**Hand-over after the customer visit: angle sensor for small robot arms**

The customer builds low-cost robot arms for schools and hobby workshops. Each joint has to report its angle as soon as the power comes on, without a homing move. They want a rotary angle sensor on a small circuit board, ready to wire. They expect to take 100,000 a year. This is a cheap product and price matters a great deal.

**What it fits**
- The joint shaft is 4 mm with a flat, 3.0 mm over the flat. It runs in its own bearings and carries on past the sensor.
- Two plain 3 mm posts stand 8.2 mm apart, on a line 6.4 mm from the shaft axis. The board is glued to them once the shaft is in.
- The pocket is 15 mm wide, centred on the shaft. It reaches 10 mm from the axis on the post side and 18 mm on the other. It is 4.5 mm deep, wires aside.
- Wires or a three-pin connector at 2.54 mm pitch are soldered in by the customer.
- The controller supplies 5 V and reads a voltage between ground and supply. Its input is at least 1 megohm.

**What it must do**
- Turn endlessly, with no stop.
- Read over at least 300° of each turn, within 3% of a straight line. A blind sector is accepted.
- Draw no more than 1 mA.
- Drag on the shaft by no more than 2 mN m.
- Weigh no more than 1.5 g, since the outer joints carry their own sensors.
- Last a million turns.

**Where it lives**
- Indoors, −20 to +70 °C, in workshop dust. No splashes and no washing.
- Right beside the joint's motor and its magnets.

## Design

The shaft passes through, so the sensor has to be a ring around it. The shaft has its own bearings, so my rotor must follow it without guiding it. The mechanical loads are small: 2 mN m of drag at most. The harder demands are a million turns in dust and a pocket only 4.5 mm deep.

**Carbon track or magnet**

A ring magnet and a Hall chip would have no wear and no blind sector. But the motor's magnets sit next to it, so it would need shielding or correction, on top of a magnet and a chip in a cheap product. A potentiometer ignores the field, knows its angle at power-on and divides the supply directly. I take the potentiometer and accept the wear.

The carbon could be printed straight on the circuit board, which saves a base and terminals. Then the track lies open while parts are soldered beside it, and it can't be tested until the whole board is built. I prefer a closed sensor, tested first and then soldered on. Buying a finished sensor would save the tools. I make it because it is nearly the whole product, but I haven't costed that choice.

**Fitting between the posts**

The sensor is 12 x 11 mm. The posts decide its rear corners: a square corner would run into them. I cut each corner by 3.5 x 2.9 mm, which leaves about 0.2 mm between cover and post. There is no room for an M3 screw head, so plain posts are the only fixing. The board's 3.3 mm holes let it shift 0.15 mm each way and settle on the shaft before the glue sets.

The board is two-layer FR4, 24.4 x 13 x 1.6 mm. The sensor stands 2.2 mm above it, 3.8 mm in all.

**Track, collector and blind sector**

The track runs from radius 3.7 to 4.9 mm, just inside the edge of the base. Its ends are 1.2 mm apart and silver lies under the tails, which leaves about 333° live. That is 20.7 squares of carbon; at 480 ohm a square it makes 9.9 kilohm and draws 0.50 mA.

The signal returns through a collector ring inside the track. A million turns at its 3.05 mm radius is 19 km of rubbing, too much for dry contact on thin gold. So the same carbon print covers the collector, and no finger runs on metal. It costs no extra printing step.

The terminals are 0.2 mm brass C260, gold on nickel, stamped as one flat strip. The base is PPS-GF40, injection moulded round them. It stands the heat of curing the carbon, takes up hardly any water and expands much like brass. Only embossed contacts reach its top; 0.25 mm of plastic covers the rest, so the output leg can pass under the track. Nothing stands above the print face, so the screen lies flat.

**Fingers and rotor**

The wiper is 0.1 mm phosphor bronze, gold plated, with three fingers on the track and two on the collector. Each finger is 0.2 mm wide, so a speck of dust need not lift them all. The brushes leave 0.2 mm of carbon at each edge, against 0.1 mm of rotor play a side.

A finger is about 3.3 mm long round its arc and is formed 0.25 mm too deep. With a rigid root it presses with 3 x 110,000 x (0.2 x 0.1³/12) x 0.25/3.3³ = 0.038 N. The rotor's thin ears give a little, so I expect 0.02 to 0.03 N. Each tip is a V only 0.7 mm long, too short to bridge the track's 1.2 mm gap.

The rotor is moulded PA6. Its 4.6 mm hub runs in 4.8 mm bores in base and cover, which leaves room for polyamide to swell. The fingers push it up against the cover and take out its 0.1 mm of end play. Its hole is 4.05 mm, 3.05 mm over the flat, so the shaft slides in by hand.

**Cover and soldering**

A steel cover as thick as this one, about 70 mm³, would weigh 0.55 g against 0.08 g in PA6 and bring the module to about 1.7 g. Thin sheet would stay within the mass, but the plastic hub would then turn on a narrow punched edge. So the cover is moulded PA6 too, with a 0.5 mm roof to guide the hub. It sits on four lugs of the base and snaps over four barbs. Its slots need a slide on each side of the mould; its windows and leg notches are open at the lower edge and need none.

PA6 melts at about 220 °C, below a lead-free reflow oven. So only the two bought capacitors go through the oven, one from supply to ground and one from output to ground. Neither is in the model yet. The sensor's four legs stand outside the cover and are soldered one by one afterwards. PA46 would survive the oven and save that station, at a higher material price. That is worth comparing before tools are ordered.

At 100,000 a year, moulds and progressive dies pay for the plastic and metal pieces. The board is made in panels.

**Order of assembly**

1. Stamp and plate the strip, and mould the bases on it.
2. Print silver, then carbon, and cure. Crop the base free and form its legs.
3. Put the wiper on the rotor's two pegs and melt them into heads.
4. Drop the rotor into the base and snap the cover on. Test resistance, linearity and torque.
5. Reflow the capacitors on the board.
6. Set the sensor in the board, hold it square and solder its legs.

The boss, 4.95 mm in a 5.1 mm hole, centres the sensor. The two locating pins are very loose in 2.5 mm holes and only keep it roughly the right way round; the placing tool must set the angle. Its nozzle presses on the cover with up to 9.8 N for a moment; whether the 0.5 mm roof bears that has still to be worked out.

**Check against the brief**

- Pocket: met. The board reaches 8.7 mm of 10 and 15.7 mm of 18 from the axis and is 13 mm wide in 15; depth is 3.8 mm of 4.5.
- Shaft: fits as drawn, with 0.05 mm to spare on the diameter and over the flat. The hole's moulding tolerance must stay within that.
- Posts: the board's holes fit, but the cover's clearance isn't shown. Play between shaft and cover can take 0.125 mm of its 0.23 mm, and a twist of about 5° the rest. The placing tool needs an angle tolerance that prevents this.
- Wire holes: met. They are 1.0 mm at 2.54 mm pitch.
- Endless turning: met, there is no stop.
- Reading angle: met, about 333° against 300°. In the remaining 27° the output means nothing, and the controller has to allow for that.
- Straightness within 3%: to be tested. Play on the shaft's flat gives up to 1.7° each way, and rotor play up to 1.3° (0.1 mm at 4.3 mm radius). Together that is 0.9% of the travel; a 1 megohm input adds less than 0.3%. The rest is left for the print.
- Current: met, 0.50 mA against 1 mA, and 0.72 mA if the print comes out 30% low.
- Drag: to be tested. Five fingers press with at most 0.19 N, which rubs on the carbon and again under the cover: 2 x 0.19 N x 4.7 mm x 0.3 = 0.54 mN m with the shaft in line. A shaft that leans on the hub adds to this.
- Mass: met, 1.2 g against 1.5 g.
- A million turns: to be tested.
- Temperature: to be tested; the materials suit the range.
- Dust: to be tested. The cover keeps out most of it, but nothing is sealed.
- Price: not costed. Tools, pieces and soldering must be priced against a bought sensor before release.

Two pieces work close to their limits. Pushing the rotor down onto its stop raises the finger strain from 0.34% to about 0.48%, and higher at the slit corners. Snapping the cover on strains its walls by an estimated 2.7%, where polyamide bears 3 to 4%. Both need testing on first parts. If the fingers take a set, the end play must shrink; if the walls crack, the barbs must.

design.py (build123d, millimetres) builds the pieces and their assembly, and ends with product, the parts list, where each made piece names the folder of its shop programs. Its other words: bodies: what moves as one, the first standing still; joins: how the copies of a body hold; joints: a tree, each at 0 in the pose drawn; holds_by: the pair that keeps a setting, or hand, or load; flexible: thin and springy; order: each copy with the way it comes from, and how far; show: about six seconds of the product at work; set: formed after fitting; part_of: the larger machine; in_place: wound, tied or threaded where it sits; yearly: how many are made in a year; spec: the ratings, loads, sizes and flows of such a product.

FILE: design.py
"""Rotary angle sensor: a hollow-shaft 10 kilohm potentiometer on a breakout board.

The origin lies on the shaft's axis. The sensor's heights count from the
board's top face, and its front, with the three legs, looks along -x.
"""
from math import cos, radians, tan

from build123d import *


# Board
BOARD_FRONT, BOARD_REAR, BOARD_W, BOARD_T = -15.7, 8.7, 13, 1.6
MOUNT_X, MOUNT_SPAN, MOUNT_D = 6.4, 8.2, 3.3  # for 3 mm posts of the host; an M3 head would overlap the cover
HEADER_PITCH, HEADER_D = 2.54, 1.0  # takes a standard 0.1 inch pin header
HEADER_X = -14.3
BOSS_HOLE_D = 5.1  # centres the sensor
PIN_HOLE_D = 2.5
VIAS, VIA_DRILL = [(-11.8, 2.6), (-11.8, -1.3)], 0.4
CAP_X, CAP_Y, FIDUCIAL = -10.2, 2, (-14.5, -5.4)
LAND_W, FRONT_LAND, REAR_LAND = 1.1, (-8, 2), (6.7, 2.8)  # middle and length along x

# Outline of the sensor
FRONT, REAR, WIDTH = -6.5, 5.5, 11
HEIGHT = 2.2
FRONT_CHAMFER, REAR_CHAMFER_X, REAR_CHAMFER_Y, REAR_R = 1, 3.5, 2.9, 0.9
DRAFT = 1

# Cover
SKIRT_Z, BORE_D, EDGE_R = 0.1, 4.8, 0.1
WALL, ROOF, LEAD_IN = 0.45, 0.5, 0.1
DIMPLE_AT, DIMPLE_D, DIMPLE_DEPTH, PIP_D, PIP_H = (-5.6, 4.3), 0.95, 0.2, 0.3, 0.1
LABEL_X, LABEL_L, LABEL_W, LABEL_DEPTH, LABEL_R = -4.3, 1.9, 6, 0.05, 0.2
NOTCH_W, NOTCH_Z = 1.5, 1.05
REAR_NOTCH_Z = 0.8
WINDOWS = [(-5.45, 1.1), (0.5, 3)]  # middle and length along x; their tops sit on the base's lugs
SLOT_Z, SLOT_H = 0.5, 0.4
SIDE_SLOT = (-2.95, 1.8)
REAR_SLOT = (3.7, 1.6)

# Base
BASE_T, LUG_PLAY = 0.95, 0.1
GAP, BARB, BARB_Z, BARB_ANGLE = 0.05, 0.25, 0.55, 40
SLOT_PLAY = 0.3  # at each end of a barb, since the slanted walls move along x as they open
BOSS_D, BOSS_H, BOSS_BORE, STEP_Z = 4.95, 0.6, 4.3, 0.3
PIN_X, PIN_SPAN, PIN_D, PIN_H = -5.5, 8.5, 0.95, 1
SUPPORT_D, SUPPORTS = 0.5, 4  # left by the mould's pins under the contacts

# Terminals: one lead frame, buried in the base; only its embossed contacts reach the top
LEG_PITCH, LEG_W, ROOT_W, LEG_T, TIE_W = 2.5, 0.8, 1.2, 0.2, 0.6
FRAME_Z, FRONT_TIP, REAR_TIP, FRONT_KNEE = 0.5, -8.2, 6.7, -6.65
LEG_ANGLE, LEG_R = 60, 0.2
LEG_RUN = FRAME_Z / tan(radians(LEG_ANGLE))
REAR_KNEE = 5.5
HEAD_X, HEAD_L, HEAD_W, CONTACT_D = -5.1, 1.3, 1.6, 0.5  # end terminal's anchor and contact
RING_IN, RING_OUT, RIM_R = 2.65, 3.45, 3.9  # collector and its buried rim
RING_R = (RING_IN + RING_OUT) / 2
EMBOSS_H = BASE_T - FRAME_Z - LEG_T

# Track, screen printed on the base's top: 20.7 squares of carbon at 480 ohm give 10 kilohm; silver lies under its tails
TRACK_IN, TRACK_OUT, LIVE_ANGLE, TRACK_GAP = 3.7, 4.9, 333.3, 1.2
TRACK_T = 0.03  # both prints together, as at its ends; the live arc is half as thick
TAIL_X, TAIL_W, NECK_W, TAIL_PAD_D = -5.5, 0.6, 0.4, 1
TRACK_R = (TRACK_IN + TRACK_OUT) / 2
RING_LAP = 0.05  # the same carbon covers the collector, so that no finger rubs dry on metal

# Rotor
SHAFT_D, SHAFT_FLAT = 4.05, 3.05  # takes a standard 4 mm D shaft, 3 mm over the flat
HUB_D, ROTOR_ANGLE = 4.6, -6
MARK_X, MARK_D, MARK_DEPTH = 1.8, 1.1, 0.1
END_PLAY = 0.1  # the hub ends this far above the base's step, short of the board
FLANGE_D, FLANGE_T, EAR_R, SPOKE_W = 5.4, 0.35, 4.7, 1.2
PEG_X, PEG_BACK, PEG_D, STAKE_D, STAKE_H = 1.8, 0.7, 0.6, 1.2, 0.1  # a peg close behind each knee
FLANGE_Z = HEIGHT - ROOF - FLANGE_T

# Wiper
WIPER_T, WIPER_R, PEG_HOLE_D = 0.1, 0.2, 0.7
YOKE_IN, YOKE_OUT = HUB_D / 2 + 0.03, 2.65  # a closed ring that centres it on the hub
FINGER_W, SLIT, FINGER_RUN, ROOT_L = 0.2, 0.1, 3, 0.1
CREST_RUN, CREST_ANGLE = 0.35, 30  # a V at each tip holds the shank clear, so no finger spans the track's gap
PRELOAD = 0.25  # the fingers are formed this much deeper than they sit, and press with 0.03 N each
# Each brush: middle radius, fingers, y of its knee, height of the face that it rides on, its turn about the axis
BRUSHES = [(TRACK_R, 3, FINGER_RUN, BASE_T + TRACK_T, 0), (RING_R, 2, 2.2, BASE_T + TRACK_T, 180)]

LEG_Y = (LEG_PITCH, 0, -LEG_PITCH)  # ground, output, supply
PEGS = [(way * PEG_X, way * (knee + PEG_BACK)) for way, (_, _, knee, _, _) in zip((1, -1), BRUSHES)]
CONTACTS = [(HEAD_X, y) for y in LEG_Y[::2]]
PINS = [(PIN_X, PIN_SPAN / 2), (PIN_X, -PIN_SPAN / 2)]
MOUNTS = [(MOUNT_X, MOUNT_SPAN / 2), (MOUNT_X, -MOUNT_SPAN / 2)]
HEADER = [(HEADER_X, side * HEADER_PITCH) for side in (1, 0, -1)]
ON_FLOOR = (Align.CENTER, Align.CENTER, Align.MIN)


def both_sides(half):
    """Corners of an outline that is symmetric about the x axis."""
    return [(x, -y) for x, y in half] + half[::-1]


def body_outline(inset=0):
    with BuildSketch(mode=Mode.PRIVATE) as outline:
        Polygon(*both_sides([(FRONT, WIDTH / 2 - FRONT_CHAMFER), (FRONT + FRONT_CHAMFER, WIDTH / 2),
                             (REAR - REAR_CHAMFER_X, WIDTH / 2), (REAR, WIDTH / 2 - REAR_CHAMFER_Y)]), align=None)
        if inset:
            offset(amount=-inset, kind=Kind.INTERSECTION)
        fillet(outline.vertices().filter_by_position(Axis.X, 0, REAR), REAR_R - inset)
    return outline.sketch


def strip(points, thickness, radius):
    """Side view of a strip that is bent at the corners of its middle line."""
    with BuildSketch(mode=Mode.PRIVATE) as side:
        with BuildLine():
            FilletPolyline(*points, radius=radius + thickness / 2)
            offset(amount=thickness / 2)
        make_face()
    return side.sketch


def make_board():
    with BuildPart() as board:
        with BuildSketch():
            with Locations(((BOARD_FRONT + BOARD_REAR) / 2, 0)):
                Rectangle(BOARD_REAR - BOARD_FRONT, BOARD_W)
        extrude(amount=BOARD_T)
        Hole(BOSS_HOLE_D / 2)
        for places, d in ((MOUNTS, MOUNT_D), (HEADER, HEADER_D), (PINS, PIN_HOLE_D), (VIAS, VIA_DRILL)):
            with Locations(*places):
                Hole(d / 2)
    return board.part


def front_leg(root_x, stretch):
    """Plan of a front leg: narrow at the foot, wide from the knee back to root_x; longer by stretch while it is flat."""
    return both_sides([(FRONT_TIP - stretch, LEG_W / 2), (FRONT_KNEE - LEG_RUN - stretch, LEG_W / 2),
                       (FRONT_KNEE, ROOT_W / 2), (root_x, ROOT_W / 2)])


def terminal_plan(stretch=0):
    with BuildSketch(mode=Mode.PRIVATE) as plan:
        Polygon(*front_leg(HEAD_X, stretch), align=None)
        with Locations((HEAD_X, 0)):
            RectangleRounded(HEAD_L, HEAD_W, LEG_T)
    return plan.sketch


def collector_plan(stretch=0):
    """A disc with a front and a rear leg, and two ties that end in the side lugs."""
    with BuildSketch(mode=Mode.PRIVATE) as plan:
        Polygon(*front_leg(HEAD_X - HEAD_L / 2, stretch), align=None)
        Rectangle(-FRONT_KNEE, LEG_W, align=(Align.MAX, Align.CENTER))
        Rectangle(REAR_TIP + stretch, LEG_W, align=(Align.MIN, Align.CENTER))
        Rectangle(TIE_W, WIDTH)
        Circle(RIM_R)
    return plan.sketch


def formed(plan):
    """A terminal whose legs step down from the lead frame to the board."""
    low, high = LEG_T / 2, FRAME_Z + LEG_T / 2
    side = strip([(FRONT_TIP, low), (FRONT_KNEE - LEG_RUN, low), (FRONT_KNEE, high),
                  (REAR_KNEE, high), (REAR_KNEE + LEG_RUN, low), (REAR_TIP, low)], LEG_T, LEG_R)
    with BuildPart(mode=Mode.PRIVATE) as terminal:
        extrude(Plane.XZ * side, amount=WIDTH, both=True)
        extrude(plan, amount=HEIGHT, both=True, mode=Mode.INTERSECT)
    return terminal.part


def embossed(metal, at, d, hole=0):
    """The metal with a round contact raised to the base's top."""
    with BuildPart(mode=Mode.PRIVATE) as raised:
        add(metal)
        for z, mode in ((FRAME_Z + LEG_T, Mode.ADD), (FRAME_Z, Mode.SUBTRACT)):
            with Locations((*at, z)):
                Cone(d / 2 + EMBOSS_H, d / 2, EMBOSS_H, align=ON_FLOOR, mode=mode)
        if hole:
            Hole(hole / 2)
    return raised.part


def make_end_terminal():
    return embossed(formed(terminal_plan()), (HEAD_X, 0), CONTACT_D)


def make_collector():
    return embossed(formed(collector_plan()), (0, 0), 2 * RING_OUT, 2 * RING_IN)


def base_body():
    """The base without the room that the terminals take."""
    with BuildPart(mode=Mode.PRIVATE) as body:
        # Plate, with lugs that fill the cover's windows
        with BuildSketch():
            for x, length in WINDOWS:
                with Locations((x, 0)):
                    Rectangle(length - 2 * LUG_PLAY, WIDTH)
            add(body_outline(GAP), mode=Mode.INTERSECT)
            add(body_outline(WALL + GAP))
            with Locations(*PINS):
                Circle(PIN_D / 2)
        extrude(amount=BASE_T)
        # Four barbs: a lead-in on top, and an underside that slopes a little and wedges the cover down on the lugs
        with BuildPart():
            under, over = BARB * (BARB_Z - SLOT_Z) / (BARB - GAP), BARB / tan(radians(BARB_ANGLE))
            for z, out in ((BARB_Z - under, 0), (BARB_Z, BARB), (BARB_Z + over, 0)):
                with BuildSketch(Plane.XY.offset(z)):
                    add(body_outline(WALL + GAP - out))
            loft(ruled=True)
            with BuildSketch():
                for x, length in (SIDE_SLOT, REAR_SLOT):
                    with Locations((x, 0)):
                        Rectangle(length - 2 * SLOT_PLAY, WIDTH)
            extrude(amount=HEIGHT, mode=Mode.INTERSECT)
        # Boss and pins that enter the board
        with BuildSketch():
            Circle(BOSS_D / 2)
        extrude(amount=-BOSS_H, taper=DRAFT)
        with BuildSketch():
            with Locations(*PINS):
                Circle(PIN_D / 2)
        extrude(amount=-PIN_H, taper=DRAFT)
        # The rotor's lower bearing; its step keeps the wiper from being crushed
        with Locations((0, 0, BASE_T)):
            CounterBoreHole(BOSS_BORE / 2, BORE_D / 2, BASE_T - STEP_Z)
        # Holes of the pins that hold the contacts against the mould's face
        with BuildSketch():
            with PolarLocations(RING_R, SUPPORTS):
                Circle(SUPPORT_D / 2)
            with Locations(*CONTACTS):
                Circle(SUPPORT_D / 2)
        extrude(amount=BASE_T - LEG_T, mode=Mode.SUBTRACT)
    return body.part


def make_base():
    end_terminal, collector = make_end_terminal(), make_collector()
    with BuildPart() as base:
        add(base_body())
        add(collector, mode=Mode.SUBTRACT)
        with Locations((0, LEG_PITCH), (0, -LEG_PITCH)):
            add(end_terminal, mode=Mode.SUBTRACT)
    return base.part


def track_plan():
    """An open ring; a neck and a tail lead from each end to a terminal's contact."""
    with BuildSketch(mode=Mode.PRIVATE) as plan:
        Circle(TRACK_OUT)
        with Locations((TAIL_X, 0)):
            Rectangle(TAIL_W, 2 * LEG_PITCH)
            Rectangle(-TAIL_X, TRACK_GAP + 2 * NECK_W, align=(Align.MIN, Align.CENTER))
        with Locations(*CONTACTS):
            Circle(TAIL_PAD_D / 2)
        Circle(TRACK_IN, mode=Mode.SUBTRACT)
        Rectangle(WIDTH, TRACK_GAP, align=(Align.MAX, Align.CENTER), mode=Mode.SUBTRACT)
    return plan.sketch


def make_track():
    with BuildPart() as track:
        extrude(track_plan(), amount=TRACK_T)
    return track.part


def collector_print_plan():
    """A closed ring over the collector's bare face, lapping onto the base at both edges."""
    with BuildSketch(mode=Mode.PRIVATE) as plan:
        Circle(RING_OUT + RING_LAP)
        Circle(RING_IN - RING_LAP, mode=Mode.SUBTRACT)
    return plan.sketch


def make_collector_print():
    with BuildPart() as ring:
        extrude(collector_print_plan(), amount=TRACK_T)
    return ring.part


def shaft_section():
    with BuildSketch(mode=Mode.PRIVATE) as section:
        Circle(SHAFT_D / 2)
        split(bisect_by=Plane.YZ.offset(SHAFT_FLAT - SHAFT_D / 2), keep=Keep.BOTTOM)
    return section.sketch


def ear_plan(radius):
    """A disc with a spoke to each side, and an ear behind each brush's knee."""
    with BuildSketch(mode=Mode.PRIVATE) as plan:
        Circle(radius)
        Rectangle(SPOKE_W, WIDTH)
        for _, _, knee, _, turn in BRUSHES:
            with Locations(Rot(Z=turn) * Pos(0, knee + ROOT_L)):
                Rectangle(WIDTH, WIDTH, align=Align.MIN)
        Circle(EAR_R, mode=Mode.INTERSECT)
    return plan.sketch


def make_rotor(staked=True):
    with BuildPart() as rotor:
        with Locations((0, 0, STEP_Z + END_PLAY)):
            Cylinder(HUB_D / 2, HEIGHT - STEP_Z - END_PLAY, align=ON_FLOOR)
        # Flange, with two ears that back the wiper as far as its knees
        extrude(Pos(Z=FLANGE_Z) * ear_plan(FLANGE_D / 2), amount=FLANGE_T)
        extrude(shaft_section(), amount=HEIGHT, mode=Mode.SUBTRACT)
        # Gate dimple behind the flat
        with Locations((MARK_X, 0, HEIGHT - MARK_DEPTH)):
            Cylinder(MARK_D / 2, MARK_DEPTH, align=ON_FLOOR, mode=Mode.SUBTRACT)
            Cylinder(PIP_D / 2, MARK_DEPTH / 2, align=ON_FLOOR)
        # Pegs through the wiper; staking fills its holes and forms the heads
        blank_l = (WIPER_T * PEG_HOLE_D ** 2 + STAKE_H * STAKE_D ** 2) / PEG_D ** 2
        peg_d, peg_l = (PEG_HOLE_D, WIPER_T) if staked else (PEG_D, blank_l)
        with Locations(*[(x, y, FLANGE_Z - peg_l) for x, y in PEGS]):
            Cylinder(peg_d / 2, peg_l, align=ON_FLOOR)
            if staked:
                Cylinder(STAKE_D / 2, STAKE_H, align=(Align.CENTER, Align.CENTER, Align.MAX))
    return rotor.part


def brush_plan(radius, count, knee, reach=FINGER_RUN + CREST_RUN):
    """Curved fingers from the edge of their pad round to their tips, which reach this far from the knee."""
    with BuildSketch(mode=Mode.PRIVATE) as plan:
        for i in reversed(range(count)):
            middle = radius + (i - (count - 1) / 2) * (FINGER_W + SLIT)
            Circle(middle + FINGER_W / 2)
            Circle(middle - FINGER_W / 2, mode=Mode.SUBTRACT)
        with Locations((0, knee - reach)):
            Rectangle(WIDTH, reach + ROOT_L, align=Align.MIN, mode=Mode.INTERSECT)
    return plan.sketch


def yoke_plan():
    """Two pads for the pegs, and the ring that joins them."""
    with BuildSketch(mode=Mode.PRIVATE) as plan:
        add(ear_plan(YOKE_OUT))
        Circle(YOKE_IN, mode=Mode.SUBTRACT)
        with Locations(*PEGS):
            Circle(PEG_HOLE_D / 2, mode=Mode.SUBTRACT)
    return plan.sketch


def finger_line(knee, face_z):
    """A finger's middle line in y and z: pad, knee, shank, and the V whose rounded crest lies on the face."""
    high, y = FLANGE_Z - WIPER_T / 2, knee - FINGER_RUN
    crest = face_z + WIPER_T / 2 - (WIPER_R + WIPER_T / 2) * (1 / cos(radians(CREST_ANGLE)) - 1)
    shoulder = crest + CREST_RUN * tan(radians(CREST_ANGLE))
    return [(EAR_R, high), (knee, high), (y + CREST_RUN, shoulder), (y, crest), (y - CREST_RUN, shoulder)]


def make_wiper():
    with BuildPart() as wiper:
        extrude(Pos(Z=FLANGE_Z) * yoke_plan(), amount=-WIPER_T)
        for radius, count, knee, face_z, turn in BRUSHES:
            with BuildPart(mode=Mode.PRIVATE) as brush:
                extrude(Plane.YZ * strip(finger_line(knee, face_z), WIPER_T, WIPER_R), amount=WIDTH, both=True)
                extrude(brush_plan(radius, count, knee), amount=HEIGHT, mode=Mode.INTERSECT)
            add(brush.part, rotation=(0, 0, turn))
    return wiper.part


def cover_hollow():
    with BuildPart(mode=Mode.PRIVATE) as hollow:
        extrude(body_outline(WALL), amount=HEIGHT - ROOF)
        draft(hollow.faces().filter_by(Axis.Z, reverse=True), Plane.XY.offset(SLOT_Z), DRAFT)
        fillet(hollow.edges().group_by(Axis.Z)[-1], EDGE_R)
    return hollow.part


def make_cover():
    with BuildPart() as cover:
        extrude(Pos(Z=SKIRT_Z) * body_outline(), amount=HEIGHT - SKIRT_Z, taper=DRAFT)
        _, upright, top = cover.edges().group_by(Axis.Z)
        fillet(top + upright.filter_by_position(Axis.X, FRONT, 0), EDGE_R)
        add(cover_hollow(), mode=Mode.SUBTRACT)
        Hole(BORE_D / 2)
        # Lead-ins for the base and for the rotor's hub
        skirt, ceiling, _ = cover.faces().filter_by(Axis.Z).sort_by(Axis.Z)
        chamfer(skirt.inner_wires().edges() + ceiling.inner_wires().edges(), LEAD_IN)
        # Windows for the base's lugs, slots for its barbs
        with BuildSketch(Plane.XZ):
            for x, length in WINDOWS:
                with Locations((x, 0)):
                    Rectangle(length, 2 * BASE_T)
            for x, length in (SIDE_SLOT, REAR_SLOT):
                with Locations((x, SLOT_Z + SLOT_H / 2)):
                    Rectangle(length, SLOT_H)
        extrude(amount=WIDTH, both=True, mode=Mode.SUBTRACT)
        # Notches for the legs
        with Locations(*[(FRONT, y) for y in LEG_Y]):
            Box(3 * WALL, NOTCH_W, NOTCH_Z, align=ON_FLOOR, mode=Mode.SUBTRACT)
        with Locations((REAR, 0)):
            Box(3 * WALL, NOTCH_W, REAR_NOTCH_Z, align=ON_FLOOR, mode=Mode.SUBTRACT)
        # Label recess, and the dimple on the side of terminal 1
        with BuildSketch(Plane.XY.offset(HEIGHT)):
            with Locations((LABEL_X, 0)):
                RectangleRounded(LABEL_L, LABEL_W, LABEL_R)
        extrude(amount=-LABEL_DEPTH, mode=Mode.SUBTRACT)
        with Locations((*DIMPLE_AT, HEIGHT - DIMPLE_DEPTH)):
            Cylinder(DIMPLE_D / 2, DIMPLE_DEPTH, align=ON_FLOOR, mode=Mode.SUBTRACT)
            Cylinder(PIP_D / 2, PIP_H, align=ON_FLOOR)
    return cover.part


if __name__ == "__main__":
    on_board = Location((0, 0, BOARD_T))
    turned = Location((0, 0, BOARD_T), (0, 0, ROTOR_ANGLE))
    end_terminal = make_end_terminal()
    assembly = Compound(children=[
        Location() * make_board(),  # Board-1
        on_board * make_base(),  # Base-1
        Location((0, LEG_PITCH, BOARD_T)) * end_terminal,  # End terminal-1
        Location((0, -LEG_PITCH, BOARD_T)) * end_terminal,  # End terminal-2
        on_board * make_collector(),  # Collector-1
        Location((0, 0, BOARD_T + BASE_T)) * make_track(),  # Track-1
        Location((0, 0, BOARD_T + BASE_T)) * make_collector_print(),  # Collector print-1
        turned * make_rotor(),  # Rotor-1
        turned * make_wiper(),  # Wiper-1
        on_board * make_cover(),  # Cover-1
    ])

TERMINALS = ["End terminal-1", "Collector-1", "End terminal-2"]
CARBON = {"bought": "carbon-filled resin paste, 480 ohm a square", "material": "resin", "finish": "black paint"}
UP, DOWN = [0, 0, 1], [0, 0, -1]
product = {
    "name": "Rotary angle sensor board",
    "yearly": 100000,
    "pieces": {
        "Board": {"folder": "board", "material": "FR4", "finish": "#93288f plastic"},  # solder mask
        "Base": {"folder": "base", "material": "PPS-GF40", "finish": "#8a6a4e plastic"},
        "Rotor": {"folder": "rotor", "material": "PA6", "finish": "#f3eed2 plastic", "set": True},
        "Cover": {"folder": "cover", "material": "PA6", "finish": "#a3b8f5 plastic"},
        "Track": CARBON,
        "Collector print": CARBON,
        "End terminal": {"folder": "end_terminal", "material": "brass C260", "finish": "gold"},
        "Collector": {"folder": "collector", "material": "brass C260", "finish": "gold"},
        "Wiper": {"folder": "wiper", "material": "phosphor bronze", "finish": "gold", "flexible": True},
    },
    "bodies": {"housing": ["Board-1"], "rotor": ["Rotor-1", "Wiper-1"]},
    "joins": [
        *[["Base-1", terminal, "overmould"] for terminal in TERMINALS],
        *[[terminal, "Board-1", "solder"] for terminal in TERMINALS],
        *[["Track-1", under, "glue"] for under in ["Base-1", *TERMINALS[::2]]],  # the paste's own resin bonds it
        *[["Collector print-1", under, "glue"] for under in ["Base-1", "Collector-1"]],
        ["Rotor-1", "Wiper-1", "stake"],
        ["Cover-1", "Base-1", "snap"],
    ],
    "joints": [{"name": "shaft", "type": "hinge", "on": "housing", "moves": "rotor",
                "at": [0, 0, BOARD_T + BASE_T], "axis": DOWN, "holds_by": ["Wiper-1", "Track-1"]}],
    "order": [
        {"group": "rotor", "steps": [{"put": ["Rotor-1"]}, {"put": ["Wiper-1"], "from": DOWN, "travel": 5}]},
        {"group": "sensor", "steps": [
            {"put": TERMINALS},
            {"put": ["Base-1"], "in_place": "poured"},  # injected round the terminals
            {"put": ["Track-1", "Collector print-1"], "in_place": "poured"},  # printed wet through a screen
            {"put": ["@rotor"], "from": UP, "travel": 5},
            {"put": ["Cover-1"], "from": UP, "travel": 5}]},
        {"put": ["Board-1"]},
        {"put": ["@sensor"], "from": UP, "travel": 5},
    ],
    "show": [{"move": {"shaft": 160}, "seconds": 1.5}, {"move": {"shaft": -160}, "seconds": 2.5},
             {"move": {"shaft": 360}, "seconds": 2.5}],
    "part_of": "a machine whose shaft it measures, and whose controller is wired to the three holes",
    "spec": {"size": [BOARD_REAR - BOARD_FRONT, BOARD_W, BOARD_T + HEIGHT], "grams": 1.2, "volts": 5,
             "loads": [{"on": "Cover-1", "newtons": 9.8, "way": DOWN},  # the placing machine's nozzle
                       {"joint": "shaft", "newton_metres": 0.002}]},
}
